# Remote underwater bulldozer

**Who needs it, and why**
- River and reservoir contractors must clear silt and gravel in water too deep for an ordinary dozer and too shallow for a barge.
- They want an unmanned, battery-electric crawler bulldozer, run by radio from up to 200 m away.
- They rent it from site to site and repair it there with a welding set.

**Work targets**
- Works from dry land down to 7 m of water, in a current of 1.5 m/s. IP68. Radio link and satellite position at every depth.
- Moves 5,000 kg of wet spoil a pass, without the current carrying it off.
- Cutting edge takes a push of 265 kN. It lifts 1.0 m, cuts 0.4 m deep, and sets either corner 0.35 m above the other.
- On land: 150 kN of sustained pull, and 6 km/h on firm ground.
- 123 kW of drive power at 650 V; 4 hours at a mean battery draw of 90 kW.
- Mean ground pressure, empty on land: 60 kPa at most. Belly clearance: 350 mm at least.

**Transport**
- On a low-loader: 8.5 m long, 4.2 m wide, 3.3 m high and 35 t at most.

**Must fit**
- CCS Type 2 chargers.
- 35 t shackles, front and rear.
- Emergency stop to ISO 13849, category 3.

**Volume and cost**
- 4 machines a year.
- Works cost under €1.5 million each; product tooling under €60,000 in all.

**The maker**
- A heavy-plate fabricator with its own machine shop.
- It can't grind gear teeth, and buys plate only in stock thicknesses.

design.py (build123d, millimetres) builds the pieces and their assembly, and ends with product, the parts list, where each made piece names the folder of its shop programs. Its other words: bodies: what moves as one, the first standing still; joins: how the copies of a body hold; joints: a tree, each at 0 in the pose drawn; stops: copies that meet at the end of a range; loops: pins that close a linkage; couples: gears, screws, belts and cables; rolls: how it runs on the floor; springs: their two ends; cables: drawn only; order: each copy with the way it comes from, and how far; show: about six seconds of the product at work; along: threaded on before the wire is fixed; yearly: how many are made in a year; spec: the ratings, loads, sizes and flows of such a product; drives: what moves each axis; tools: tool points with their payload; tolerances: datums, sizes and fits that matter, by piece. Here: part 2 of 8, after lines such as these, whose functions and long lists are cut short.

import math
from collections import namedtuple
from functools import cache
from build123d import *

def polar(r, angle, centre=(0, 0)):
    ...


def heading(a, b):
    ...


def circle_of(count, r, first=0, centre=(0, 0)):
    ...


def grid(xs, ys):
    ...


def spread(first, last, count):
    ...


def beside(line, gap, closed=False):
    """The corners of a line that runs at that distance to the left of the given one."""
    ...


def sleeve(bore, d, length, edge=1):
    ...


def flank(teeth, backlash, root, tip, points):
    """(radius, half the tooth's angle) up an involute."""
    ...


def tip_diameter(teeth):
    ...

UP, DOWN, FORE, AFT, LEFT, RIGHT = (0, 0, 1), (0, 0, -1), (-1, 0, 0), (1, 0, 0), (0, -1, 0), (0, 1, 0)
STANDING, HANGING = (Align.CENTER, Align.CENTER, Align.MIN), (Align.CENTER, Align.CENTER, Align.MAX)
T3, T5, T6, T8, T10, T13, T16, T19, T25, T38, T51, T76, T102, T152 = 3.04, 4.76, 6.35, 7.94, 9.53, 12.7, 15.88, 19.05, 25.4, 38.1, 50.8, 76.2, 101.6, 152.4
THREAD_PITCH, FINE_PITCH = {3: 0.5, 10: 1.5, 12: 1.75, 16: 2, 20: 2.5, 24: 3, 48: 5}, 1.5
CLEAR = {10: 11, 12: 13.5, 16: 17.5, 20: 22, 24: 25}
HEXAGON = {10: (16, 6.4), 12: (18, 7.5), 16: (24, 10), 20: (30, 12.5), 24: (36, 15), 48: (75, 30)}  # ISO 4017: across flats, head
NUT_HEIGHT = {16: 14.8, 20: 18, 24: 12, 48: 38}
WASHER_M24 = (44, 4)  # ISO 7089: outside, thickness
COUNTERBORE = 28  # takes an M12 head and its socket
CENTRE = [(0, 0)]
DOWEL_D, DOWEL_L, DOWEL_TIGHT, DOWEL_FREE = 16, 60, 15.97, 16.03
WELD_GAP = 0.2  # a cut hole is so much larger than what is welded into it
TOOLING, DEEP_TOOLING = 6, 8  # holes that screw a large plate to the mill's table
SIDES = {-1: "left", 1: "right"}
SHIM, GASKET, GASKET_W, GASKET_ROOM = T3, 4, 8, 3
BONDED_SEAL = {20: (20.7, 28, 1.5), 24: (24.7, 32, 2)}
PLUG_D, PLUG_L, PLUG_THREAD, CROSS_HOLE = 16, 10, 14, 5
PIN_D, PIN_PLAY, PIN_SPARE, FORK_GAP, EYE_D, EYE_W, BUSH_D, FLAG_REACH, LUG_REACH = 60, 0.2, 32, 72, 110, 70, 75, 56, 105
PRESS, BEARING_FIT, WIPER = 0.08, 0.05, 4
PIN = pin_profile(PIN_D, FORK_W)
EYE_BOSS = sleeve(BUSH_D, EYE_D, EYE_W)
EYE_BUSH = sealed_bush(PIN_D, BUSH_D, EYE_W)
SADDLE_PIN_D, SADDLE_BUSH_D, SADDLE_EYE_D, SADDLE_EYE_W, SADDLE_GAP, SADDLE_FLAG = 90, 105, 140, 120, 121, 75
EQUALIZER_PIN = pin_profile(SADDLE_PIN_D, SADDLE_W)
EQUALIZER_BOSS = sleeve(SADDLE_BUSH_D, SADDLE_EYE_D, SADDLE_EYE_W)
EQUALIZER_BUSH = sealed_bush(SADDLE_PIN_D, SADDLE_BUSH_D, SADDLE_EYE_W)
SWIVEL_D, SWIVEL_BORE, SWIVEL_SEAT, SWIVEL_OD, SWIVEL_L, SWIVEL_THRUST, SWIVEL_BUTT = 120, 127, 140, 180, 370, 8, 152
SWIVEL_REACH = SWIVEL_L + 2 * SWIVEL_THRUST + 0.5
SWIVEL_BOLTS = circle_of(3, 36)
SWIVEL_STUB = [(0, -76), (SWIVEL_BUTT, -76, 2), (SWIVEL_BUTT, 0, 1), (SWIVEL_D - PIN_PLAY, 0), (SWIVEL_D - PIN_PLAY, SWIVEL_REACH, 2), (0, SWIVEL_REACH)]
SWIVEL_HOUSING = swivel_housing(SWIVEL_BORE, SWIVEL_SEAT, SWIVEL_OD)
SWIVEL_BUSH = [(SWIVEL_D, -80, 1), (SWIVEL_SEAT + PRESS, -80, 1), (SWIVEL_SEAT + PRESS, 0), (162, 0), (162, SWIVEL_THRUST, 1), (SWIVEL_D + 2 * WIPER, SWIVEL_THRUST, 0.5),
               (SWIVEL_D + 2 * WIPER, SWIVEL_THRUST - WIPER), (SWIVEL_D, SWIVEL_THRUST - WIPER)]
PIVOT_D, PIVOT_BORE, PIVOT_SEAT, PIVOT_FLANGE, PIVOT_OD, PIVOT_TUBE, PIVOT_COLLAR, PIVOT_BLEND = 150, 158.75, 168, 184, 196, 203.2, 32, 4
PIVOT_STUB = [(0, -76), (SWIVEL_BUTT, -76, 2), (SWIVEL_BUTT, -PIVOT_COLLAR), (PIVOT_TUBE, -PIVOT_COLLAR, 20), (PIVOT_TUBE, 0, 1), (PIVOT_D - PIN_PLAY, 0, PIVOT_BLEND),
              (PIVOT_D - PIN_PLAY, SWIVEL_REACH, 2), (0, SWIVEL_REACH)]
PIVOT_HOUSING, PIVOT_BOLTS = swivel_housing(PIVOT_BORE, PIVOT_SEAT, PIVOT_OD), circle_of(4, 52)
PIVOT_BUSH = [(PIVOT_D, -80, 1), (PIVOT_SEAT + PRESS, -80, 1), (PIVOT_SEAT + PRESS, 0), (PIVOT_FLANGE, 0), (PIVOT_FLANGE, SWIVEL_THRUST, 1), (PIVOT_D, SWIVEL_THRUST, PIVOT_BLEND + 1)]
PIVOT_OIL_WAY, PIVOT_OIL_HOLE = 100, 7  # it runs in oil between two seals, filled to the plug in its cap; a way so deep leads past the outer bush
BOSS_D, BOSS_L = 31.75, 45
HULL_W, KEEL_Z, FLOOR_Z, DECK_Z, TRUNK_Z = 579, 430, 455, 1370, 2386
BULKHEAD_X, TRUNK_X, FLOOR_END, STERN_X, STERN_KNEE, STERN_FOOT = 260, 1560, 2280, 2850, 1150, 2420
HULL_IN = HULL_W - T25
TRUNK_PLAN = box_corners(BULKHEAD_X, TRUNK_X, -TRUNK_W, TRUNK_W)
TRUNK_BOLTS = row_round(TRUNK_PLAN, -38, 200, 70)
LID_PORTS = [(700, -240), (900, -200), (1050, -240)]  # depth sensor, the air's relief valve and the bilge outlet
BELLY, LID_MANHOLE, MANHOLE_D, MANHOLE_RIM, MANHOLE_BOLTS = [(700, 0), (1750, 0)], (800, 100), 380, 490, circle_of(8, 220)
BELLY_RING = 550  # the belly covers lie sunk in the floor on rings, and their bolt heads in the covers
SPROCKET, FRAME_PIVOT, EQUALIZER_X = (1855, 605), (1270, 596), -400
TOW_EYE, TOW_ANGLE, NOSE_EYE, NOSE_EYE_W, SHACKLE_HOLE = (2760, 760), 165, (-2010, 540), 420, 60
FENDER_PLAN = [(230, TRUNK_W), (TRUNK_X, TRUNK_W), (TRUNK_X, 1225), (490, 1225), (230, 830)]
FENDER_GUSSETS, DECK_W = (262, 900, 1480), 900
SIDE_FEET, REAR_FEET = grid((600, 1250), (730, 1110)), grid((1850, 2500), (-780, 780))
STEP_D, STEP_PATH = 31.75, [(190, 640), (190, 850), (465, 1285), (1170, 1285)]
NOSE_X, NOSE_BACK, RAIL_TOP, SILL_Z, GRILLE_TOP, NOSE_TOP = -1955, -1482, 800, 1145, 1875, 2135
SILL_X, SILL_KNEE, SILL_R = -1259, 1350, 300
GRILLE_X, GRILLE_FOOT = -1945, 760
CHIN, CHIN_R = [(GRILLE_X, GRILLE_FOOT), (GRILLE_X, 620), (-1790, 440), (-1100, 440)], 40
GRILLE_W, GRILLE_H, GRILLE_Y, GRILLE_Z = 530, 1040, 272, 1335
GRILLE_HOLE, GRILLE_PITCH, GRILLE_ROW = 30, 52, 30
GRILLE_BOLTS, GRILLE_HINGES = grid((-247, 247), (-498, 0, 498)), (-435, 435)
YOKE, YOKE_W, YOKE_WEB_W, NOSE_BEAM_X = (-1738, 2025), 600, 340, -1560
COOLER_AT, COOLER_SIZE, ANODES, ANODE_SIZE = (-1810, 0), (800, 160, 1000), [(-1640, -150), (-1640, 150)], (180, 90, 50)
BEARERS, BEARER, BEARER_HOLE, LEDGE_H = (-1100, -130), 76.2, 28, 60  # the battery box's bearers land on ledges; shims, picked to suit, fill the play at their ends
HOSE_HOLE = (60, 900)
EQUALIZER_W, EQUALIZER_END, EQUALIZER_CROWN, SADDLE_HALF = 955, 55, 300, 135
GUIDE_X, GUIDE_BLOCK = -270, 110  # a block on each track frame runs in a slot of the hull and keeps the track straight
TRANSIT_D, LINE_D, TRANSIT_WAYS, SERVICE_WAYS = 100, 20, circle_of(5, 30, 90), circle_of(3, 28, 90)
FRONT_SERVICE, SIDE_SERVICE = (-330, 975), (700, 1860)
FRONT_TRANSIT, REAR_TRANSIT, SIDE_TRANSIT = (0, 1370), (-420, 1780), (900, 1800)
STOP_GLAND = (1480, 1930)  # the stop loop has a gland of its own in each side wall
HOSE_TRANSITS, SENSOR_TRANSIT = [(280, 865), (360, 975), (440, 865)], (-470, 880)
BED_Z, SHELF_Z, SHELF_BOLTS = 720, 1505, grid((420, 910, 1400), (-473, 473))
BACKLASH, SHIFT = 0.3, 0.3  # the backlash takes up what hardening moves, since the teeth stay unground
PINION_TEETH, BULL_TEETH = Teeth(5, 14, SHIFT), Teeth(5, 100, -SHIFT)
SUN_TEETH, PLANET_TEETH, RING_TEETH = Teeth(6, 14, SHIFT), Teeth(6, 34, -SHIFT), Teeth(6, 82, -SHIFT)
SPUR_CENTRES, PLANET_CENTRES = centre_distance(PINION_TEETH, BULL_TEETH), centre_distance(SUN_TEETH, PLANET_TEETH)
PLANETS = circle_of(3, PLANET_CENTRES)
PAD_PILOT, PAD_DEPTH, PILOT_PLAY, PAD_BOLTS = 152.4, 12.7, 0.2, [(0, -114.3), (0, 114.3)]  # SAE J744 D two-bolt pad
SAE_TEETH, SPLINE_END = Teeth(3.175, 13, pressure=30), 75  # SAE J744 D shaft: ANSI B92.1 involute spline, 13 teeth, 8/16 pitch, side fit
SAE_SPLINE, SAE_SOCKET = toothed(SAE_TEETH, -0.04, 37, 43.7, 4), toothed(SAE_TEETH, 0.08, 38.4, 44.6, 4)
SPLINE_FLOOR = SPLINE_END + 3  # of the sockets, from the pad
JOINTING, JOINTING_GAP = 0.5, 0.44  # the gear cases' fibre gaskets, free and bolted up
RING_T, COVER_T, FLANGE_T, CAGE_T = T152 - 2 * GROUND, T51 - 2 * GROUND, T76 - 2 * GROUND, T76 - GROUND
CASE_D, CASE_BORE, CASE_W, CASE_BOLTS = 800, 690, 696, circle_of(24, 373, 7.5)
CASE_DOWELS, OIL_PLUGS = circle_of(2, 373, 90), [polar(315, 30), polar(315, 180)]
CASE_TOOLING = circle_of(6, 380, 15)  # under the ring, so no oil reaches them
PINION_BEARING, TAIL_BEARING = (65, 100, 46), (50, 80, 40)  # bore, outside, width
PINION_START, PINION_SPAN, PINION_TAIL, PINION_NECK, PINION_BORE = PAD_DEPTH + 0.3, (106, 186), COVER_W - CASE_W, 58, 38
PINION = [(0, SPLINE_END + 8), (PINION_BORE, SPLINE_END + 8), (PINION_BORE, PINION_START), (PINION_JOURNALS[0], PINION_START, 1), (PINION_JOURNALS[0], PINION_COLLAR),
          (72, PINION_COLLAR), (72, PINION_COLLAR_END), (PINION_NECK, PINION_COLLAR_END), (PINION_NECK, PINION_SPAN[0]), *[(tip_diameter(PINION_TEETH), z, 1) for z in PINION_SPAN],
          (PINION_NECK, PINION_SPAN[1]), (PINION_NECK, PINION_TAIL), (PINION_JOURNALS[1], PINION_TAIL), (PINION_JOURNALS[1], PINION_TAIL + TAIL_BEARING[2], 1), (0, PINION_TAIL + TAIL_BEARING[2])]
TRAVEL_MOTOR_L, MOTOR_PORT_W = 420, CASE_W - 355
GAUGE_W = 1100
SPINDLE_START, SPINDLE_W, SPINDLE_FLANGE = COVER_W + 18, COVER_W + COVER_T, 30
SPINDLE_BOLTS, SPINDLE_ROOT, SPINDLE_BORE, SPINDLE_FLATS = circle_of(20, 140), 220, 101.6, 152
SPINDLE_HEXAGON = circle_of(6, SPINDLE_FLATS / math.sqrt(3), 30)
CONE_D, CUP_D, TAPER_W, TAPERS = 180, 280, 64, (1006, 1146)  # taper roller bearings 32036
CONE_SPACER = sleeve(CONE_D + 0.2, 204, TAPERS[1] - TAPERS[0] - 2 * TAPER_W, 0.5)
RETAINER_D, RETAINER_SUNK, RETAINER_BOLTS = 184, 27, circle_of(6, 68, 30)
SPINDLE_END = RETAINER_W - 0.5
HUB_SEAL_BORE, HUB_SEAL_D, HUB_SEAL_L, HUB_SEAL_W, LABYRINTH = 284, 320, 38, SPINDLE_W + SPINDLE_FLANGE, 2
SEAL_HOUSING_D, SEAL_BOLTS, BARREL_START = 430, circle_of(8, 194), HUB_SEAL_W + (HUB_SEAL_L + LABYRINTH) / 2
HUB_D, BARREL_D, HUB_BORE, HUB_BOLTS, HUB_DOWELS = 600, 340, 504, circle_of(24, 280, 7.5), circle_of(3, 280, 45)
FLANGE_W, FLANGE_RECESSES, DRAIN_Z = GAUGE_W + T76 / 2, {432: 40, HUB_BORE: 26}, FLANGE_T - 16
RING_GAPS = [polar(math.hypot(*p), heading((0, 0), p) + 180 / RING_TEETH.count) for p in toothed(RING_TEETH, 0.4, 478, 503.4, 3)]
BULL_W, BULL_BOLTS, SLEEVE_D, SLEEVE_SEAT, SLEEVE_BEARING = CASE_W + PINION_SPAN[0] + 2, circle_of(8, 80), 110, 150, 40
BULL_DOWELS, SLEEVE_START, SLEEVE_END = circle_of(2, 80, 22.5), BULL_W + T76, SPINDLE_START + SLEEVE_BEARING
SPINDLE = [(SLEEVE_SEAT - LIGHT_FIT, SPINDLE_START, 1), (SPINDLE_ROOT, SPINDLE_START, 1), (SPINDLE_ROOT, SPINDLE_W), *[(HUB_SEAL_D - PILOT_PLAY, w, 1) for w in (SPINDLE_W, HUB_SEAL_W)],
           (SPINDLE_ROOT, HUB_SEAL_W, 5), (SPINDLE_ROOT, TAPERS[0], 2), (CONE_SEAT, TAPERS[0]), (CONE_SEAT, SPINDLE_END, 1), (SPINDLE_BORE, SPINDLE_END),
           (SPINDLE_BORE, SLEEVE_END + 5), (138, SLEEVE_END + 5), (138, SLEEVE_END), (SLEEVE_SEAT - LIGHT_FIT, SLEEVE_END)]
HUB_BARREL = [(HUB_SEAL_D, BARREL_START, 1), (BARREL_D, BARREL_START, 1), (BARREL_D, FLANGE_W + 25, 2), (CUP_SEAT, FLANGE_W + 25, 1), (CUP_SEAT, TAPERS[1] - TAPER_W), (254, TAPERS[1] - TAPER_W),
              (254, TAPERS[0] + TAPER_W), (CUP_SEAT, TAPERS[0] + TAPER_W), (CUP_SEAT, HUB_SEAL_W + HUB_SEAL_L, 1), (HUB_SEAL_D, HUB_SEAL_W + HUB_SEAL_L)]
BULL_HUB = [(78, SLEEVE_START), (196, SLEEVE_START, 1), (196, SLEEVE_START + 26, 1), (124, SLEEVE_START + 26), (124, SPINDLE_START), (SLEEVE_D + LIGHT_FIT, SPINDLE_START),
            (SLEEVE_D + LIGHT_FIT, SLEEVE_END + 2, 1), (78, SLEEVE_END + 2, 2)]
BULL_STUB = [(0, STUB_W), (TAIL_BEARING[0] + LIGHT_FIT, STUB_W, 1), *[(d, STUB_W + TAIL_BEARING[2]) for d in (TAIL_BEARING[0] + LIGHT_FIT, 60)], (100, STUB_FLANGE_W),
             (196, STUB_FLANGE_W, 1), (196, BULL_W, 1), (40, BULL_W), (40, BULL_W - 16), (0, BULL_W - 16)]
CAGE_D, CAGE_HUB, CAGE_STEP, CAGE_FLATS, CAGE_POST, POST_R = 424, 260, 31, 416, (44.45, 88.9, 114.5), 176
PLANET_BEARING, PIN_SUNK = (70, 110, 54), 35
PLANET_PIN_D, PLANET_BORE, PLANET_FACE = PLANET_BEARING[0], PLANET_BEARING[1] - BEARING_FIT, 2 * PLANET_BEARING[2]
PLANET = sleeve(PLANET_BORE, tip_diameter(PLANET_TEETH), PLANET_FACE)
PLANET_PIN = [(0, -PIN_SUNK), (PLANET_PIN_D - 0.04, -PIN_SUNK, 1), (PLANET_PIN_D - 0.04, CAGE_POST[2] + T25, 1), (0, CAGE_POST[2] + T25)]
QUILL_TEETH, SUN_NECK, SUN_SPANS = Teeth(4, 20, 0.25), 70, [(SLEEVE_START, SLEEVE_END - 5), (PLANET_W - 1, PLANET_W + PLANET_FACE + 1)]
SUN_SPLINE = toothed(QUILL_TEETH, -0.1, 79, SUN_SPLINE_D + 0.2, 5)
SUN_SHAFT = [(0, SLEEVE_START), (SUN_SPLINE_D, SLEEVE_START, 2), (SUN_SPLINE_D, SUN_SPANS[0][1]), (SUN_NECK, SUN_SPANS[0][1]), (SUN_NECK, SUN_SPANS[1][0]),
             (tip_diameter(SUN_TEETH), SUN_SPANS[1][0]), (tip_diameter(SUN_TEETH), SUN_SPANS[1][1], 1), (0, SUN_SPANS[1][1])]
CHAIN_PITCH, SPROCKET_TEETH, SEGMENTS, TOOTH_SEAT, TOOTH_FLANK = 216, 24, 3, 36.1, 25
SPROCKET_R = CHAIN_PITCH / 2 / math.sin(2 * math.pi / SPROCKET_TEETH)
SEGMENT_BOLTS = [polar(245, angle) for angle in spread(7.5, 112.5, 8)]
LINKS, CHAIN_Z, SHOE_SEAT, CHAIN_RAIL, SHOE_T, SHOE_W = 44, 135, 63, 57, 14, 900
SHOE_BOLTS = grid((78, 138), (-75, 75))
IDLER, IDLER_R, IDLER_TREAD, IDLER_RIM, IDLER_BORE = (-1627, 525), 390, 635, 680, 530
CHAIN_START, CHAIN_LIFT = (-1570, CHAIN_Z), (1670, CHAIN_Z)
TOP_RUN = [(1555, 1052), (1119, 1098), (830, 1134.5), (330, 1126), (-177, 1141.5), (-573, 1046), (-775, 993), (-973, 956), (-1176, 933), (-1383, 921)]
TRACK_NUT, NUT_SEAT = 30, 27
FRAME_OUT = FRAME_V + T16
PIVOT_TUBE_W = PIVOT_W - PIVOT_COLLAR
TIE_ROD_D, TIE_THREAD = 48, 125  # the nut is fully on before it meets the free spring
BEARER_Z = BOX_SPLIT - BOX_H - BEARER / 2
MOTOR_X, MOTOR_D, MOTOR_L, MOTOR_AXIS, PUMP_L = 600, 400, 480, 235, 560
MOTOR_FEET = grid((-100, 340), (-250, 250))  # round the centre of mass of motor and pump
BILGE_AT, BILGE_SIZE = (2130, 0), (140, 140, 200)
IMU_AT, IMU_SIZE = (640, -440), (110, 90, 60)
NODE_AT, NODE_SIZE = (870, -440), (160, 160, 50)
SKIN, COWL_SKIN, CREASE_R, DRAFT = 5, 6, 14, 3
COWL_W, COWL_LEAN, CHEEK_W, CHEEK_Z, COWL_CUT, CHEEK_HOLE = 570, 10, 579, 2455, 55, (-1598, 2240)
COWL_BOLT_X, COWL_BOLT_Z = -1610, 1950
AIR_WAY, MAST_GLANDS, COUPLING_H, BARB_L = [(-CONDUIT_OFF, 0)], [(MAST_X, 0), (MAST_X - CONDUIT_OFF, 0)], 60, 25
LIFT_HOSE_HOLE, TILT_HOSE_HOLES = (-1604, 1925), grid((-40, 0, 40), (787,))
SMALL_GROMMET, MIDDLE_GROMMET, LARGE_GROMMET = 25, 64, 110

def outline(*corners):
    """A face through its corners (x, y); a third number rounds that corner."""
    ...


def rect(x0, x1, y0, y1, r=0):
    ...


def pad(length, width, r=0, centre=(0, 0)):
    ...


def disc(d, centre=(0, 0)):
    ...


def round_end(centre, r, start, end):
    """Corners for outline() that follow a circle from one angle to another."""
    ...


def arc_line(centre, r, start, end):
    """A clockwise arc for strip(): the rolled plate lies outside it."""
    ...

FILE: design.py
def eye(before, centre, r, after):
    """Corners that run anticlockwise round a circle, on the tangents from the corner before to the corner after."""
    start = heading(centre, before) + math.degrees(math.acos(r / math.dist(centre, before[:2])))
    end = heading(centre, after) - math.degrees(math.acos(r / math.dist(centre, after[:2])))
    return [before, *round_end(centre, r, start, start + (end - start) % 360), after]


def grown(corners, gap, r=0):
    """An anticlockwise outline, larger all round by gap."""
    return outline(*[(*p, r) for p in beside(corners, -gap, closed=True)])


def strip(t, r, line):
    """The section of a bent plate that lies to the left of a line; r is the inside radius, unless a corner has its own."""
    near, far = [line[0][:2]], beside(line, t)
    for k in range(1, len(line) - 1):
        inside = line[k][2] if len(line[k]) > 2 else r
        left = (heading(line[k], line[k + 1]) - heading(line[k - 1], line[k])) % 360 < 180
        near.append((*line[k][:2], inside + t * left))
        far[k] = (*far[k], inside + t * (not left))
    return outline(*near, line[-1][:2], *far[::-1])


def leg_plane(line, leg):
    """The face of one leg of a bent plate: x runs along it from its first corner, y along the bends, z away from the metal."""
    way = Vector(*polar(1, heading(line[leg], line[leg + 1])))
    return Plane(origin=line[leg][:2], x_dir=way, z_dir=way.cross(Vector(0, 0, 1)))


def plate(t, shape, holes=None, windows=()):
    """A flat plate on z = 0; holes are {diameter: places}."""
    with BuildPart() as flat:
        with BuildSketch():
            add(shape)
            for window in windows:
                add(window, mode=Mode.SUBTRACT)
            for d, spots in (holes or {}).items():
                with Locations(*spots):
                    Circle(d / 2, mode=Mode.SUBTRACT)
        extrude(amount=t, dir=(0, 0, 1))
    return flat.part


def bent(t, r, line, z0, z1, cuts=None):
    """A plate that is bent about lines along z; cuts are {leg: windows on its leg_plane}."""
    with BuildPart() as folded:
        extrude(Pos(0, 0, z0) * strip(t, r, line), amount=z1 - z0, dir=(0, 0, 1))
        for leg, windows in (cuts or {}).items():
            face = leg_plane(line, leg)
            extrude([face.offset(1) * window for window in windows], amount=t + 2, dir=-face.z_dir, mode=Mode.SUBTRACT)
    return folded.part


def broken(profile):
    """A turned profile (diameter, z) as (radius, z); a third number chamfers that corner."""
    points, out = [(p[0] / 2, p[1]) for p in profile], []
    for k, corner in enumerate(profile):
        ends = (points[k - 1], points[(k + 1) % len(points)])
        out += [polar(corner[2], heading(points[k], end), points[k]) for end in ends] if len(corner) > 2 else [points[k]]
    return out


def turned(profile, holes=None):
    """A round piece along z; holes run right through, beside the axis."""
    with BuildPart() as round_piece:
        with BuildSketch(Plane.XZ):
            add(outline(*broken(profile)))
        revolve(axis=Axis.Z)
        for d, spots in (holes or {}).items():
            with Locations(*[(*spot, profile[0][1]) for spot in spots]):
                Hole(d / 2)
    return round_piece.part


def stepped(blank, d, depth, core, drilled, mouths, way):
    """The blank with drilled holes that start at the mouths and run that way, tapped or reamed to d for a depth."""
    hole = Solid.revolve(Plane.XZ * outline((0, 0), (d / 2, 0), (d / 2, depth), (core / 2, depth), (core / 2, drilled), (0, drilled + 0.3 * core)), 360, Axis.Z)
    with BuildPart() as drilled_piece:
        add(blank)
        with Locations(*[Plane(origin=mouth, z_dir=way) for mouth in mouths]):
            add(hole, mode=Mode.SUBTRACT)
    return drilled_piece.part


def tapped(blank, d, depth, mouths, way):
    return stepped(blank, d, depth, d - THREAD_PITCH[d], depth + 3 * THREAD_PITCH[d], mouths, way)


def dowelled(blank, d, mouths, way):
    depth = DOWEL_L / 2 + 1
    return stepped(blank, d, depth, DOWEL_D - 0.5, depth, mouths, way)


def oil_way(blank, end, outlet):
    """The shaft with a way from a plug in its upper end to a cross hole at that z."""
    with BuildPart() as shaft:
        add(stepped(blank, PLUG_D, PLUG_THREAD, PLUG_D - FINE_PITCH, end - outlet + CROSS_HOLE, [(0, 0, end)], DOWN))
        extrude(Plane.YZ * disc(CROSS_HOLE, (0, outlet)), amount=SADDLE_PIN_D, mode=Mode.SUBTRACT)
    return shaft.part


def bored_way(blank, d, end, *outlets):
    """The shaft with a bore from its upper end, and cross holes (diameter, z) toward +x."""
    depth = end - min(z - hole / 2 for hole, z in outlets) + 2
    with BuildPart() as shaft:
        add(blank)
        add(turned([(0, end), (d, end), (d, end - depth), (0, end - depth - 0.3 * d)]), mode=Mode.SUBTRACT)
        extrude([Plane.YZ * disc(hole, (0, z)) for hole, z in outlets], amount=PIVOT_D, mode=Mode.SUBTRACT)
    return shaft.part


def recessed(blank, d, z0, z1, spots=CENTRE):
    with BuildPart() as piece:
        add(blank)
        with Locations(*[(*spot, z0) for spot in spots]):
            Cylinder(d / 2, z1 - z0, align=STANDING, mode=Mode.SUBTRACT)
    return piece.part


def tube(d, wall, length):
    return plate(length, disc(d), {d - 2 * wall: [(0, 0)]})


def box_section(width, height, wall, r, length):
    return plate(length, pad(width, height, r), windows=[pad(width - 2 * wall, height - 2 * wall, r - wall)])


def bent_rod(d, r, corners, wall=0):
    with BuildPart() as rod:
        with BuildLine() as path:
            FilletPolyline(*corners, radius=r)
        with BuildSketch(Plane(origin=corners[0], z_dir=Vector(corners[1]) - Vector(corners[0]))):
            Circle(d / 2)
            if wall:
                Circle(d / 2 - wall, mode=Mode.SUBTRACT)
        sweep(path=path.line)
    return rod.part


def mirrored(piece):
    with BuildPart() as other_hand:
        add(piece)
        mirror(about=Plane.XY, mode=Mode.REPLACE)
    return other_hand.part


def root_fillet(teeth):
    """(radius, half the tooth's angle) up the curve that the hob's rounded tip leaves."""
    module, count, shift, pressure = teeth
    pitch, nose, slope = module * count / 2, 0.2 * module, math.tan(math.radians(pressure))
    depth, curve = (1.25 - shift) * module - nose, []
    land = math.pi * module / 4 + BACKLASH / 2 - 1.25 * module * slope - nose * math.tan(math.radians(45 - pressure / 2))
    for lean in spread(0, 90 - pressure, 5):
        aside = depth * math.tan(math.radians(lean))
        point = polar(nose, 180 - lean, (pitch - depth, aside))
        curve.append((math.hypot(*point), 180 / count - heading((0, 0), point) + math.degrees((aside - land) / pitch)))
    return curve


def gear(teeth, past=0):
    """A spur gear's face, with a tooth on +x; the flanks may run on past the tip."""
    foot, edges = root_fillet(teeth), []
    side = flank(teeth, BACKLASH, foot[-1][0], tip_diameter(teeth) / 2 + past, 6)
    for k in range(teeth.count):
        a, step = 360 * k / teeth.count, 360 / teeth.count
        edges += [Edge.make_spline([Vector(*polar(r, a + way * h)) for r, h in curve]) for curve in (foot[:-1] + side[:1], side) for way in SIDES]
        (root, wide), (tip, narrow) = foot[0], side[-1]
        edges += [Edge.make_three_point_arc(*[polar(tip, a + h) for h in (-narrow, 0, narrow)]), Edge.make_three_point_arc(*[polar(root, a + h) for h in (wide, step / 2, step - wide)])]
    face = Face(Wire(edges))
    return face if face.normal_at().Z > 0 else -face


# ---------------------------------------------------------------- bolts, pins and swivels

def hex_bolt(d, length):
    flats, head = HEXAGON[d]
    with BuildPart() as bolt:
        with BuildSketch():
            RegularPolygon(flats / 2, 6, major_radius=False)
        extrude(amount=head)
        Cylinder(d / 2, length, align=HANGING)
    return bolt.part


def hex_nut(d, height=None):
    with BuildPart() as nut:
        with BuildSketch():
            RegularPolygon(HEXAGON[d][0] / 2, 6, major_radius=False)
            Circle(d / 2, mode=Mode.SUBTRACT)
        extrude(amount=height or NUT_HEIGHT[d])
    return nut.part


def make_bolt_m10x25():
    return hex_bolt(10, 25)


def make_bolt_m12x20():
    return hex_bolt(12, 20)


def make_bolt_m12x25():
    return hex_bolt(12, 25)


def make_bolt_m12x30():
    return hex_bolt(12, 30)


def make_bolt_m12x45():
    return hex_bolt(12, 45)


def make_bolt_m16x35():
    return hex_bolt(16, 35)


def make_bolt_m16x40():
    return hex_bolt(16, 40)


def make_bolt_m16x60():
    return hex_bolt(16, 60)


def make_bolt_m16x120():
    return hex_bolt(16, 120)


def make_bolt_m16x200():
    return hex_bolt(16, 200)


def make_bolt_m20x45():
    return hex_bolt(20, 45)


def make_bolt_m20x50():
    return hex_bolt(20, 50)


def make_bolt_m20x60():
    return hex_bolt(20, 60)


def make_bolt_m20x70():
    return hex_bolt(20, 70)


def make_bolt_m20x80():
    return hex_bolt(20, 80)


def make_bolt_m20x100():
    return hex_bolt(20, 100)


def make_bolt_m24x70():
    return hex_bolt(24, 70)


def make_washer_m24():
    return plate(WASHER_M24[1], disc(WASHER_M24[0]), {CLEAR[24]: CENTRE})


def make_nut_m16():
    return hex_nut(16)


def make_nut_m20():
    return hex_nut(20)


def make_nut_m48():
    return hex_nut(TIE_ROD_D)


def make_grease_nipple():
    with BuildPart() as nipple:
        add(turned([(0, -7), (PLUG_D, -7, 1), (PLUG_D, 0), (12, 0), (12, 9), (16, 9), (16, 12, 1), (0, 12)]))
        extrude(outline(*circle_of(6, 11)), amount=5)
    return nipple.part


def make_socket_plug():
    with BuildPart() as plug:
        add(turned([(0, -PLUG_L), (PLUG_D, -PLUG_L, 1), (PLUG_D, 0), (0, 0)]))
        extrude(outline(*circle_of(6, 4.6)), amount=-5, mode=Mode.SUBTRACT)
    return plug.part


def make_dowel():
    return turned([(0, 0), (DOWEL_D, 0, 1.6), (DOWEL_D, DOWEL_L, 1.6), (0, DOWEL_L)])


def bonded_seal(d):
    bore, outside, t = BONDED_SEAL[d]
    return plate(t, disc(outside), {bore: CENTRE})


def make_bonded_seal_m20():
    return bonded_seal(20)


def make_bonded_seal_m24():
    return bonded_seal(24)


def gasket(opening):
    """opening(gap) is the outline of the hole that is sealed, larger all round by gap."""
    return plate(GASKET, opening(GASKET_ROOM + GASKET_W), windows=[opening(GASKET_ROOM)])


def shim(opening, outside, bolts):
    return plate(SHIM, outside, {CLEAR[12]: bolts}, [opening(GASKET_ROOM + GASKET_W)])


def wiper(d):
    """Pressed into a bush's end; its lip is drawn into the pin."""
    return turned([(d + 2, -WIPER), (d + 2 * WIPER + 0.3, -WIPER, 0.5), (d + 2 * WIPER + 0.3, 0), (d - 1, 0), (d - 1, -1)])


def face_seal_half(bore, d, length):
    """Profiles of a lapped iron ring, and of the rubber cone that presses it on its mate and is drawn into the seat's corner; length is that of the pair."""
    middle, back, face, squeeze, cut = (bore + d) / 2, 0.3 * length, length / 2, 0.05 * length, 0.1 * length
    ring = [(bore, 2), (middle, 2), (middle, back), (d - 3, back), (d - 3, face), (middle, face), (bore, face - 0.5)]
    return ring, [(middle, -squeeze, cut), (d + squeeze, -squeeze, 0.5), (d + squeeze, back, cut), (middle, back)]


def greased_pin(profile):
    length = profile[-1][1]
    return oil_way(turned(profile), length, (length - PIN_SPARE) / 2 + 4)


def pin_flag(d, reach):
    shape = outline(*eye((reach + 20, 24, 14), (0, 0), d / 2 + 22, (reach + 20, -24, 14)))
    return plate(T13, shape, {d - PIN_PLAY + WELD_GAP: CENTRE, CLEAR[12]: [(reach, 0)]})


def make_pin():
    return greased_pin(PIN)


def make_pin_flag():
    return pin_flag(PIN_D, FLAG_REACH)


def make_pin_lug():
    return plate(T38, outline(*eye((-LUG_REACH, -95), (0, 0), 72, (-LUG_REACH, 95))), {PIN_D: CENTRE, 12: [(-FLAG_REACH, 0)]})


def make_eye_boss():
    return turned(EYE_BOSS)


def make_eye_bush():
    return turned(EYE_BUSH)


def make_eye_wiper():
    return wiper(PIN_D)


def make_equalizer_pin():
    return greased_pin(EQUALIZER_PIN)


def make_equalizer_pin_flag():
    return pin_flag(SADDLE_PIN_D, SADDLE_FLAG)


def make_equalizer_boss():
    return turned(EQUALIZER_BOSS)


def make_equalizer_bush():
    return turned(EQUALIZER_BUSH)


def make_equalizer_wiper():
    return wiper(SADDLE_PIN_D)


def make_swivel_stub():
    return tapped(turned(SWIVEL_STUB), 16, 28, [(*p, SWIVEL_REACH) for p in SWIVEL_BOLTS], DOWN)


def make_swivel_housing():
    with BuildPart() as housing:
        add(turned(SWIVEL_HOUSING))
        extrude(Plane.YZ * disc(PLUG_D, (0, SWIVEL_L / 2)), amount=SWIVEL_OD, mode=Mode.SUBTRACT)
    return housing.part


def make_swivel_bush():
    return turned(SWIVEL_BUSH)


def make_swivel_retainer():
    return plate(T16, disc(162), {CLEAR[16]: SWIVEL_BOLTS})


def make_swivel_wiper():
    return wiper(SWIVEL_D)


def make_pivot_stub():
    stub = bored_way(turned(PIVOT_STUB), CLEAR[16], SWIVEL_REACH, (PIVOT_OIL_HOLE, SWIVEL_REACH - PIVOT_OIL_WAY))
    return tapped(stub, 16, 28, [(*p, SWIVEL_REACH) for p in PIVOT_BOLTS], DOWN)


def make_pivot_housing():
    return turned(PIVOT_HOUSING)


def make_pivot_bush():
    return turned(PIVOT_BUSH)


def make_pivot_seal():
    return turned([(d, z - 1) for d, z, _ in sleeve(PIVOT_FLANGE - 1, PIVOT_OD - 1, SWIVEL_THRUST + 2)])  # stretched over the bush's flange, and squeezed by a fifth


def make_pivot_retainer():
    return plate(T16, disc(PIVOT_FLANGE - 4), {CLEAR[16]: PIVOT_BOLTS + CENTRE})


def make_wall_boss():
    return tapped(plate(BOSS_L, disc(BOSS_D)), 12, 28, [(0, 0, BOSS_L)], DOWN)


# ---------------------------------------------------------------- hull and nose

def make_hull_side():
    with BuildSketch() as shape:
        add(outline((BULKHEAD_X, KEEL_Z), (STERN_FOOT - 15, KEEL_Z), (STERN_X, STERN_KNEE), (STERN_X, DECK_Z), (BULKHEAD_X, DECK_Z)))
        add(disc(CASE_D + 30, SPROCKET))
    motor_way = pad(300, 190, 90, (SPROCKET[0], SPROCKET[1] + SPUR_CENTRES)) & disc(CASE_D - 2 * T19, SPROCKET)
    return plate(T25, shape.sketch, {PIVOT_TUBE + WELD_GAP: [FRAME_PIVOT]}, [motor_way])


def manholes(spots):
    return {MANHOLE_D: spots, 12: [(x + u, y + v) for x, y in spots for u, v in MANHOLE_BOLTS]}


def manhole_opening(gap):
    return disc(MANHOLE_D + 2 * gap)


def make_hull_floor():
    floor = plate(T25, rect(BULKHEAD_X, FLOOR_END, -HULL_IN, HULL_IN), {MANHOLE_RIM + 2: BELLY})
    return tapped(floor, 12, 15, [(*p, T25) for p in feet(BILGE_SIZE, BILGE_AT)], DOWN)


def make_manhole_ring():
    """Seal-welded inside, it closes the ends of the tapped holes."""
    return plate(T19, disc(MANHOLE_RIM), {MANHOLE_D: CENTRE})


def make_manhole_cover():
    return plate(T13, disc(MANHOLE_RIM), {CLEAR[12]: MANHOLE_BOLTS})


def make_belly_ring():
    return tapped(plate(T38, disc(BELLY_RING), {MANHOLE_D: CENTRE}), 12, 20, [(*p, 0) for p in MANHOLE_BOLTS], UP)


def make_belly_cover():
    return recessed(plate(T25, disc(MANHOLE_RIM), {CLEAR[12]: MANHOLE_BOLTS, TOOLING: circle_of(4, 225, 22.5)}), COUNTERBORE, T13, T25, MANHOLE_BOLTS)


def make_manhole_shim():
    return shim(manhole_opening, disc(MANHOLE_RIM), MANHOLE_BOLTS)


def make_manhole_gasket():
    return gasket(manhole_opening)


def make_stern_plate():
    return bent(T13, 40, [(FLOOR_END, FLOOR_Z), (STERN_FOOT, FLOOR_Z), (STERN_X, STERN_KNEE), (STERN_X, DECK_Z)], -HULL_IN, HULL_IN)


def make_bulkhead():
    return plate(T19, rect(-HULL_IN, HULL_IN, FLOOR_Z + T25, TRUNK_Z), {TRANSIT_D: [FRONT_TRANSIT, FRONT_SERVICE, SENSOR_TRANSIT, *HOSE_TRANSITS]})


def make_pivot_tube():
    return tube(PIVOT_TUBE, T25, 2 * PIVOT_TUBE_W)


def make_motor_bed():
    holes = {12: [(MOTOR_X + x, y) for x, y in MOTOR_FEET] + feet(IMU_SIZE, IMU_AT) + feet(NODE_SIZE, NODE_AT)}
    return plate(T19, rect(BULKHEAD_X + T19, 1000, -HULL_IN, HULL_IN), holes, [pad(420, 300, 60, (640, 0))])


def make_trunk_side():
    return plate(T16, rect(BULKHEAD_X, TRUNK_X, DECK_Z, TRUNK_Z), {TRANSIT_D: [SIDE_TRANSIT, SIDE_SERVICE], 24: [STOP_GLAND]})


def make_trunk_back():
    return plate(T16, rect(-HULL_IN, HULL_IN, DECK_Z, TRUNK_Z), {TRANSIT_D: [REAR_TRANSIT]})


def make_shelf_ledge():
    return plate(T19, rect(360, 1460, 448, HULL_IN), {12: [p for p in SHELF_BOLTS if p[1] > 0]})


def trunk_opening(gap):
    return grown(TRUNK_PLAN, gap - 70, 20 + gap)


def make_trunk_flange():
    return tapped(plate(T38, outline(*TRUNK_PLAN), windows=[trunk_opening(0)]), 12, 21, [(*p, T38) for p in TRUNK_BOLTS], DOWN)


def make_trunk_gasket():
    return gasket(trunk_opening)


def make_trunk_shim():
    return shim(trunk_opening, outline(*TRUNK_PLAN), TRUNK_BOLTS)


def make_trunk_lid():
    return plate(T25, outline(*TRUNK_PLAN), {CLEAR[12]: TRUNK_BOLTS, 20: LID_PORTS, 24: MAST_GLANDS, **manholes([LID_MANHOLE])})


def make_rear_deck():
    return plate(T25, outline((TRUNK_X, -DECK_W), (STERN_X, -DECK_W, 60), (STERN_X, DECK_W, 60), (TRUNK_X, DECK_W)), {CLEAR[20]: REAR_FEET})


def make_fender():
    return plate(T25, outline(*FENDER_PLAN), {CLEAR[20]: SIDE_FEET})


def make_fender_gusset():
    return plate(T19, outline((0, -220), (40, -220), (45, -60, 35), (570, -20), (570, 0), (0, 0)))


def make_step_tab():
    return plate(T19, rect(-25, 110, -30, 30, 10))


def make_step_rail():
    return bent_rod(STEP_D, 100, STEP_PATH, wall=3)


def make_frame_rail():
    shape = outline((-1795, KEEL_Z), (BULKHEAD_X, KEEL_Z), (BULKHEAD_X, RAIL_TOP), (NOSE_X, RAIL_TOP), (NOSE_X, 615))
    return plate(T25, shape, windows=[pad(SADDLE_GAP + 9, 260, 15, (EQUALIZER_X, FRAME_PIVOT[1]))])


def make_tow_eye():
    return plate(T38, outline(*eye((380, 90, 40), (0, 0), 90, (380, -90, 40))), {SHACKLE_HOLE: CENTRE})


def make_nose_side():
    shape = outline((NOSE_X, RAIL_TOP), (BULKHEAD_X, RAIL_TOP), (BULKHEAD_X, SILL_Z), (SILL_X, SILL_Z, 30), (NOSE_BACK, SILL_KNEE, SILL_R), (NOSE_BACK, NOSE_TOP),
                    (*brow(NOSE_TOP, COWL_CUT + 3), 22), brow(GRILLE_TOP, COWL_CUT + 3), (NOSE_X, GRILLE_TOP))
    return plate(T25, shape, {SWIVEL_OD + WELD_GAP: [YOKE], LARGE_GROMMET: [HOSE_HOLE], MIDDLE_GROMMET: [LIFT_HOSE_HOLE], BEARER_HOLE: [(x, BEARER_Z) for x in BEARERS]})


def make_chin_plate():
    return bent(T13, CHIN_R, CHIN, -HULL_IN, HULL_IN)


def make_nose_eye():
    top, knee, heel, end = CHIN
    chin = outline(top, (*knee, CHIN_R + T13), (*heel, CHIN_R + T13), end)
    return plate(T38, outline(*eye((top[0] + 10, top[1] - 10), NOSE_EYE, 85, (heel[0], heel[1] + 25))), {SHACKLE_HOLE: [NOSE_EYE]}, [chin])


def make_chin_gusset():
    """Behind each nose eye."""
    (x, z), knee, heel, (_, floor) = beside(CHIN, T13)
    return plate(T25, outline((x, z - 10), (*knee, CHIN_R + 5), (*heel, CHIN_R + 5), (x + 600, floor), (x + 600, floor + 25), (x + 90, z - 10)))


def make_grille_frame():
    centres = [(s * GRILLE_Y, GRILLE_Z) for s in SIDES]
    holes = {12: [(y + u, z + v) for y, z in centres for u, v in GRILLE_BOLTS], SMALL_GROMMET: TILT_HOSE_HOLES}
    return plate(T19, rect(-HULL_IN, HULL_IN, GRILLE_FOOT, GRILLE_TOP), holes, [pad(GRILLE_W - 70, GRILLE_H - 80, 20, c) for c in centres])


def make_grille():
    perforation = [(GRILLE_PITCH * (k - 4 + row % 2 / 2), GRILLE_ROW * row) for row in range(-15, 16) for k in range(9 - row % 2)]
    holes = [disc(GRILLE_HOLE, p) for p in perforation] + [disc(CLEAR[12], p) for p in GRILLE_BOLTS]
    with BuildPart() as grille:
        extrude(Face(pad(GRILLE_W, GRILLE_H, 10).outer_wire(), [hole.outer_wire() for hole in holes]), amount=T6, dir=UP, clean=False)
    return grille.part


def make_grille_hinge():
    with BuildPart() as knuckle:  # drawn shut, as one piece, from the grille's edge
        with BuildSketch(Plane.XZ):
            add(outline((2, 0), (15, 0), (15, 16), (-40, 16), (-40, T6), (2, T6)))
            add(disc(24, (4, 22)))
        extrude(amount=35, both=True)
    return knuckle.part


def make_cooler_shelf():
    holes = [(x + v, y + u) for (x, y), size in [(COOLER_AT, COOLER_SIZE), *((p, ANODE_SIZE) for p in ANODES)] for u, v in feet(size)]
    return plate(T13, rect(GRILLE_X + T19, -1570, -HULL_IN, HULL_IN), {12: holes})


def make_nose_beam():
    return plate(T25, rect(-HULL_IN, HULL_IN, GRILLE_TOP, NOSE_TOP))

def make_nose_deck():
    hose_ways = [pad(90, 110, 30, (LIFT_HOSE_HOLE[0] + 5, s * 465)) for s in SIDES]
    return plate(T16, rect(GRILLE_X + T19, NOSE_BEAM_X + T25, -HULL_IN, HULL_IN), windows=hose_ways)  # takes the lift cylinders' fore-and-aft pull from the yoke webs


def make_yoke_web():
    """Carries the inner end of a yoke's housing, and the cowl."""
    shape = outline((GRILLE_X + 2, GRILLE_TOP), (NOSE_BEAM_X, GRILLE_TOP), cowl_top(NOSE_BEAM_X, COWL_SKIN), cowl_top(COWL_BOLT_X - 40, COWL_SKIN), brow(2200, 90),
                    brow(COWL_BOLT_Z + 50, COWL_SKIN), brow(GRILLE_TOP + 25, COWL_SKIN))
    web = plate(T25, shape, {SWIVEL_OD + WELD_GAP: [YOKE]})
    for point, angle in cowl_bolts(COWL_SKIN):
        web = tapped(web, 10, 24, [(*point, T25 / 2)], polar(-1, angle))
    return web


def make_saddle_plate():
    return plate(T38, rect(-HULL_IN, HULL_IN, -SADDLE_HALF, SADDLE_HALF), {SADDLE_PIN_D: CENTRE, 12: [(SADDLE_FLAG, 0)]})


def make_saddle_floor():
    return plate(T19, pad(500, 2 * HULL_IN), {50: grid((0,), (-300, 0, 300))})  # bridges the rails' windows; mud drains through it


def guide_w():
    return GAUGE_W - FRAME_OUT - LUG_REACH


def make_guide_tongue():
    root = HULL_W - guide_w()
    return plate(T51, outline((root, -150), (100, -150, 40), (100, 150, 40), (root, 150)), windows=[pad(GUIDE_BLOCK + 1, GUIDE_BLOCK + 100, 6)])


def make_guide_block():
    return plate(T51, pad(GUIDE_BLOCK, GUIDE_BLOCK, 10), {BUSH_D: CENTRE})


def make_equalizer_bar():
    neck = EQUALIZER_W - 40
    with BuildSketch() as end:  # crowned above and below
        Rectangle(90, 2 * EQUALIZER_CROWN)
        for s in SIDES:
            add(disc(2 * EQUALIZER_CROWN, (0, s * (EQUALIZER_CROWN - EQUALIZER_END))), mode=Mode.INTERSECT)
    with BuildSketch() as shape:
        add(outline((0, -127, 600), (neck, -48), (neck, 48), (0, 127, 600), (-neck, 48), (-neck, -48)))
        with Locations((-EQUALIZER_W, 0), (EQUALIZER_W, 0)):
            add(end.sketch)
    return plate(T51, shape.sketch, {SADDLE_EYE_D + WELD_GAP: CENTRE})


def transit(ways):
    return turned([(0, -25), (TRANSIT_D + 1, -25, 2), (TRANSIT_D + 1, 0), (TRANSIT_D + 14, 0), (TRANSIT_D + 14, 6), (0, 6)], {LINE_D: ways})


def make_cable_transit():
    return transit(TRANSIT_WAYS)


def make_service_transit():
    return transit(SERVICE_WAYS)


def grommet(hole, wall, t):
    """Its flange lies on the plate, and its barb behind it."""
    bore, neck = hole - 2 * wall, hole + 0.6
    return turned([(bore, -t - 5), (hole - 1, -t - 5), (hole + 2, -t), (neck, -t), (neck, 0), (hole + 2 * wall, 0), (hole + 2 * wall, 3, 1), (bore, 3, 1)])


def make_small_grommet():
    return grommet(SMALL_GROMMET, 2, T19)


def make_middle_grommet():
    return grommet(MIDDLE_GROMMET, 4, T25)


def make_large_grommet():
    return grommet(LARGE_GROMMET, 6, T25)


# ---------------------------------------------------------------- final drives

def geared(profile, *rows):
    """A turned blank with its tooth gaps cut; each row is (teeth, span of z)."""
    with BuildPart() as wheel:
        add(turned(profile))
        for teeth, (z0, z1) in rows:
            with BuildSketch(Plane.XY.offset(z0)):
                Circle(tip_diameter(teeth) / 2 + 5)
                add(gear(teeth, past=0.3), mode=Mode.SUBTRACT)
            extrude(amount=z1 - z0, mode=Mode.SUBTRACT)
    return wheel.part


def make_drive_drum():
    return bent(T19, 0, arc_line((0, 0), CASE_D / 2 - T19, 179.9, -179.9), 0, CASE_W - HULL_W)


def make_case_back():
    _, seat, depth = TAIL_BEARING
    back = plate(T51, disc(CASE_D), {PINION_BEARING[1]: [(SPUR_CENTRES, 0)], TOOLING: CASE_TOOLING})
    for d, floor in ((seat, depth), (seat - 12, depth + 2)):
        back = recessed(back, d, T51 - floor, T51)
    back = recessed(back, PAD_PILOT + PILOT_PLAY, 0, PAD_DEPTH + 1, [(SPUR_CENTRES, 0)])
    return tapped(back, 20, 30, [(SPUR_CENTRES, y, 0) for _, y in PAD_BOLTS], UP)


def make_case_ring():
    ring = dowelled(plate(RING_T, disc(CASE_D), {CASE_BORE: CENTRE}), DOWEL_TIGHT, [(*p, RING_T) for p in CASE_DOWELS], DOWN)
    return tapped(ring, 20, 36, [(*p, RING_T) for p in CASE_BOLTS], DOWN)


def make_case_gasket():
    return plate(JOINTING, disc(CASE_D), {CASE_BORE: CENTRE, CLEAR[20]: CASE_BOLTS, CLEAR[16]: CASE_DOWELS})


def make_case_cover():
    _, seat, depth = TAIL_BEARING
    cover = plate(COVER_T, disc(CASE_D), {SPINDLE_ROOT + PILOT_PLAY: CENTRE, CLEAR[20]: CASE_BOLTS + SPINDLE_BOLTS, DOWEL_FREE: CASE_DOWELS, 24: OIL_PLUGS, TOOLING: CASE_TOOLING})
    for d, floor in ((seat, depth), (seat - 12, depth + 2)):
        cover = recessed(cover, d, 0, floor, [(SPUR_CENTRES, 0)])
    return tapped(cover, 20, 28, [(*p, COVER_T) for p in SEAL_BOLTS], DOWN)


def make_seal_housing():
    """Holds the standing half of the hub's seal, and reaches over the barrel as a labyrinth."""
    ring = plate(CAGE_T, disc(SEAL_HOUSING_D), {HUB_SEAL_D: CENTRE, CLEAR[20]: SEAL_BOLTS, DEEP_TOOLING: circle_of(4, 198, 22.5)})
    return recessed(ring, BARREL_D + 2 * LABYRINTH, BARREL_START - LABYRINTH - SPINDLE_W - JOINTING_GAP, CAGE_T)


def make_seal_gasket():
    return plate(JOINTING, disc(SEAL_HOUSING_D), {HUB_SEAL_D + 1: CENTRE, 20.5: SEAL_BOLTS})


def make_oil_plug():
    with BuildPart() as plug:
        add(turned([(0, -14), (24, -14, 1), (24, 0), (29, 0), (29, 4, 0.5), (0, 4)]))
        with BuildSketch(Plane.XY.offset(4)):
            RegularPolygon(11, 6, major_radius=False)
        extrude(amount=9)
    return plug.part


def make_spindle():
    with BuildPart() as spindle:
        add(turned(SPINDLE, {20: SPINDLE_BOLTS}))
        with BuildSketch(Plane.XY.offset(TAPERS[1] - 0.5)):
            Circle(CONE_D)
            add(outline(*SPINDLE_HEXAGON), mode=Mode.SUBTRACT)
        extrude(amount=T76, mode=Mode.SUBTRACT)
    return tapped(spindle.part, 16, 30, [(*p, SPINDLE_END) for p in RETAINER_BOLTS], DOWN)


def make_pinion():
    with BuildPart() as pinion:
        add(geared(PINION, (PINION_TEETH, PINION_SPAN)))
        extrude(outline(*SAE_SOCKET), amount=SPLINE_FLOOR, mode=Mode.SUBTRACT)
    return pinion.part


def make_bull_gear():
    return plate(T76, gear(BULL_TEETH), {CLEAR[20]: CENTRE, CLEAR[16]: BULL_BOLTS, DOWEL_FREE: BULL_DOWELS})


def make_bull_gear_hub():
    with BuildPart() as hub:
        add(turned(BULL_HUB, {16: BULL_BOLTS, DOWEL_TIGHT: BULL_DOWELS}))
        extrude(Pos(0, 0, SLEEVE_START) * outline(*SUN_SPLINE), amount=200, mode=Mode.SUBTRACT)
    return hub.part


def make_bull_gear_stub():
    return turned(BULL_STUB, {CLEAR[16]: BULL_BOLTS, DOWEL_TIGHT: BULL_DOWELS})


def make_sun_shaft():
    """A quill that lets the sun centre itself; the teeth at its inner end are its spline."""
    return tapped(geared(SUN_SHAFT, *zip((QUILL_TEETH, SUN_TEETH), SUN_SPANS)), 20, 36, [(0, 0, SLEEVE_START)], UP)


def make_planet_gear():
    return geared(PLANET, (PLANET_TEETH, (0, PLANET_FACE)))


def make_planet_carrier():
    with BuildPart() as carrier:
        add(plate(CAGE_T, disc(CAGE_D), {DEEP_TOOLING: circle_of(6, 112, 30)}, [grown(SPINDLE_HEXAGON, 0.05)]))
        add(plate(CAGE_STEP, disc(CAGE_D + 2), {CAGE_HUB: CENTRE}), mode=Mode.SUBTRACT)
        with Locations((0, 0, CAGE_T)):
            Cylinder(RETAINER_D / 2 + 2, RETAINER_SUNK, align=HANGING, mode=Mode.SUBTRACT)
            with Locations(*PLANETS):
                Cylinder(PLANET_PIN_D / 2, PIN_SUNK, align=HANGING, mode=Mode.SUBTRACT)
    return carrier.part


def make_cage_post():
    return plate(CAGE_POST[2], pad(*CAGE_POST[:2]))


def make_cage_cheek():
    shape = outline(*[(*p, 100) for p in circle_of(6, CAGE_FLATS / math.sqrt(3), 30)])
    with BuildPart() as cheek:
        add(plate(T25, shape, {RETAINER_D + 2: CENTRE, PLANET_PIN_D: PLANETS, TOOLING: circle_of(6, 170, 30)}))
        with Locations(*[Plane(origin=(*p, T25 / 2), z_dir=p) for p in PLANETS]):  # for the bolts that lock the pins
            Cylinder(6, CAGE_FLATS / 2, align=STANDING, mode=Mode.SUBTRACT)
    return cheek.part


def make_planet_pin():
    return stepped(turned(PLANET_PIN), 12.5, 18, 12.5, 18, [(PLANET_PIN_D / 2, 0, CAGE_POST[2] + T25 / 2)], FORE)


def make_planet_washer():
    return plate(T3, disc(84), {PLANET_PIN_D + 0.3: CENTRE})


def make_carrier_retainer():
    return plate(T16, disc(RETAINER_D), {SPINDLE_BORE: CENTRE, CLEAR[16]: RETAINER_BOLTS})


def make_cone_spacer():
    return turned(CONE_SPACER)  # ground to suit its pair of bearings, for 0.05 of preload


def make_hub_barrel():
    return turned(HUB_BARREL)


def make_hub_flange():
    mouths = [(*polar(math.hypot(*p), heading((0, 0), p) + 360 * k / SEGMENTS), 0) for k in range(SEGMENTS) for p in SEGMENT_BOLTS]
    hub = plate(FLANGE_T, disc(HUB_D), {BARREL_D + WELD_GAP: CENTRE, DEEP_TOOLING: circle_of(6, 285, 30)})
    for d, depth in FLANGE_RECESSES.items():
        hub = recessed(hub, d, FLANGE_T - depth, FLANGE_T)
    hub = tapped(tapped(hub, 20, 28, mouths, UP), 16, 36, [(*p, FLANGE_T) for p in HUB_BOLTS], DOWN)
    hub = dowelled(hub, DOWEL_TIGHT, [(*p, FLANGE_T) for p in HUB_DOWELS], DOWN)
    return stepped(hub, PLUG_D, PLUG_THREAD, PLUG_D - FINE_PITCH, (HUB_D - HUB_BORE) / 2 + 2, [(-HUB_D / 2, 0, DRAIN_Z)], AFT)


def make_ring_gear():
    return dowelled(plate(RING_T, disc(HUB_D), {CLEAR[16]: HUB_BOLTS}, [outline(*RING_GAPS)]), DOWEL_FREE, [(*p, 0) for p in HUB_DOWELS], UP)


def make_hub_gasket():
    return plate(JOINTING, disc(HUB_D), {HUB_BORE + 2: CENTRE, CLEAR[16]: HUB_BOLTS + HUB_DOWELS})


def make_hub_cover():
    return plate(T16, disc(HUB_D), {CLEAR[16]: HUB_BOLTS})


def make_sprocket_segment():
    corners = []
    for k in range(SPROCKET_TEETH):
        angle = 360 * k / SPROCKET_TEETH
        vee = polar(SPROCKET_R - TOOTH_SEAT / math.sin(math.radians(TOOTH_FLANK)), angle)
        corners += [polar(117, angle - TOOTH_FLANK, vee), (*vee, TOOTH_SEAT), polar(117, angle + TOOTH_FLANK, vee)]
    with BuildSketch() as shape:
        add(outline(*corners))
        Circle(BARREL_D / 2 + 15, mode=Mode.SUBTRACT)
        add(grown([(0, 0), *[polar(800, angle) for angle in spread(0, 360 / SEGMENTS, 3)]], -1), mode=Mode.INTERSECT)
    return plate(T76, shape.sketch, {CLEAR[20]: SEGMENT_BOLTS})


def make_hub_bearing_cone():
    return turned([(CONE_D, 0, 2), (226, 0), (226, 8), (262, 16), (244, 60), (204, 60), (204, TAPER_W), (CONE_D, TAPER_W)])


def make_hub_bearing_cup():
    return turned([(262.1, 16), (CUP_D, 16), (CUP_D, TAPER_W, 2), (244.1, TAPER_W), (244.1, 60)])


def make_hub_seal_ring():
    return turned(face_seal_half(HUB_SEAL_BORE, HUB_SEAL_D, HUB_SEAL_L)[0])


def make_hub_seal():
    return turned(face_seal_half(HUB_SEAL_BORE, HUB_SEAL_D, HUB_SEAL_L)[1])


def bearing_rings(bore, d, width):
    """Profiles of a two-row bearing's inner ring, with its rolling parts, and of its outer ring."""
    low, high = bore + 0.35 * (d - bore), bore + 0.75 * (d - bore)
    inner = [(bore, 0, 1), (low, 0), (low, 5), (high, 5), (high, width - 5), (low, width - 5), (low, width), (bore, width, 1)]
    outer = [(high - 6, 0), (d, 0, 1), (d, width, 1), (high - 6, width), (high - 6, width - 4.95), (high + 0.06, width - 4.95), (high + 0.06, 4.95), (high - 6, 4.95)]
    return inner, outer


def make_bull_bearing_inner():
    return turned(bearing_rings(SLEEVE_D, SLEEVE_SEAT, SLEEVE_BEARING)[0])


def make_bull_bearing_outer():
    return turned(bearing_rings(SLEEVE_D, SLEEVE_SEAT, SLEEVE_BEARING)[1])


def make_planet_bearing_inner():
    return turned(bearing_rings(*PLANET_BEARING)[0])


def make_planet_bearing_outer():
    return turned(bearing_rings(*PLANET_BEARING)[1])


def make_pinion_bearing_inner():
    return turned(bearing_rings(*PINION_BEARING)[0])


def make_pinion_bearing_outer():
    return turned(bearing_rings(*PINION_BEARING)[1])


def make_tail_bearing_inner():
    return turned(bearing_rings(*TAIL_BEARING)[0])


def make_tail_bearing_outer():
    return turned(bearing_rings(*TAIL_BEARING)[1])


def pad_flange():
    return plate(24, outline((0, -165, 26), (88, -30, 60), (88, 30, 60), (0, 165, 26), (-88, 30, 60), (-88, -30, 60)), {CLEAR[20]: PAD_BOLTS})


def make_travel_motor():
    with BuildPart() as motor:
        add(turned([(0, 0), (PAD_PILOT, 0), (PAD_PILOT, PAD_DEPTH, 1), (86, PAD_DEPTH), (86, PAD_DEPTH - 3), (0, PAD_DEPTH - 3)]))
        with Locations((0, 0, -24)):
            add(pad_flange())
        Cylinder(78, TRAVEL_MOTOR_L, align=HANGING)
        with Locations((0, 0, -50)):  # brake housing
            Cylinder(87, 110, align=HANGING)
        extrude(Pos(0, 0, -TRAVEL_MOTOR_L) * pad(170, 170, 25), amount=120)  # port block
        Cylinder(25.05, 2 * 60, mode=Mode.SUBTRACT)
        with Locations((0, 0, -60)):
            Cylinder(60.05, 200, align=HANGING, mode=Mode.SUBTRACT)
    return motor.part


def make_travel_motor_shaft():
    with BuildPart() as shaft:
        add(turned([(0, -259.9), (120, -259.9), (120, -60.1), (50, -60.1), (50, PAD_DEPTH), (0, PAD_DEPTH)]))
        extrude(outline(*SAE_SPLINE), amount=SPLINE_END)
    return shaft.part


# ---------------------------------------------------------------- tracks and track frames

@cache
def chain_pins():
    """The chain's pins, a pitch apart along the ground, round the sprocket, over the carrier rollers and round the idler."""
    way = [CHAIN_START, CHAIN_LIFT, *[polar(SPROCKET_R, a, SPROCKET) for a in spread(-90, 95, 200)], *TOP_RUN, *[polar(IDLER_R, a, IDLER) for a in spread(90, 270, 200)], CHAIN_LIFT]
    pins = [CHAIN_START]
    for a, b in zip(way, way[1:]):
        while len(pins) < LINKS and math.dist(pins[-1], b) >= CHAIN_PITCH:
            turn = math.radians(heading(a, pins[-1]) - heading(a, b))
            along, aside = math.dist(a, pins[-1]) * math.cos(turn), math.dist(a, pins[-1]) * math.sin(turn)
            pins.append(polar(along + math.sqrt(CHAIN_PITCH ** 2 - aside ** 2), heading(a, b), a))
    return pins


def link_places():
    pins = chain_pins()
    return [Pos(a) * Rot(0, 0, heading(a, b)) for a, b in zip(pins, pins[1:] + pins[:1])]


def chain_threads():
    return [thread for place in link_places() for x, z in SHOE_BOLTS
            for thread in threads(20, [(place * Pos(x, -NUT_SEAT, z)).position], axis_of(place * Rot(-90, 0, 0)), NUT_HEIGHT[20])]
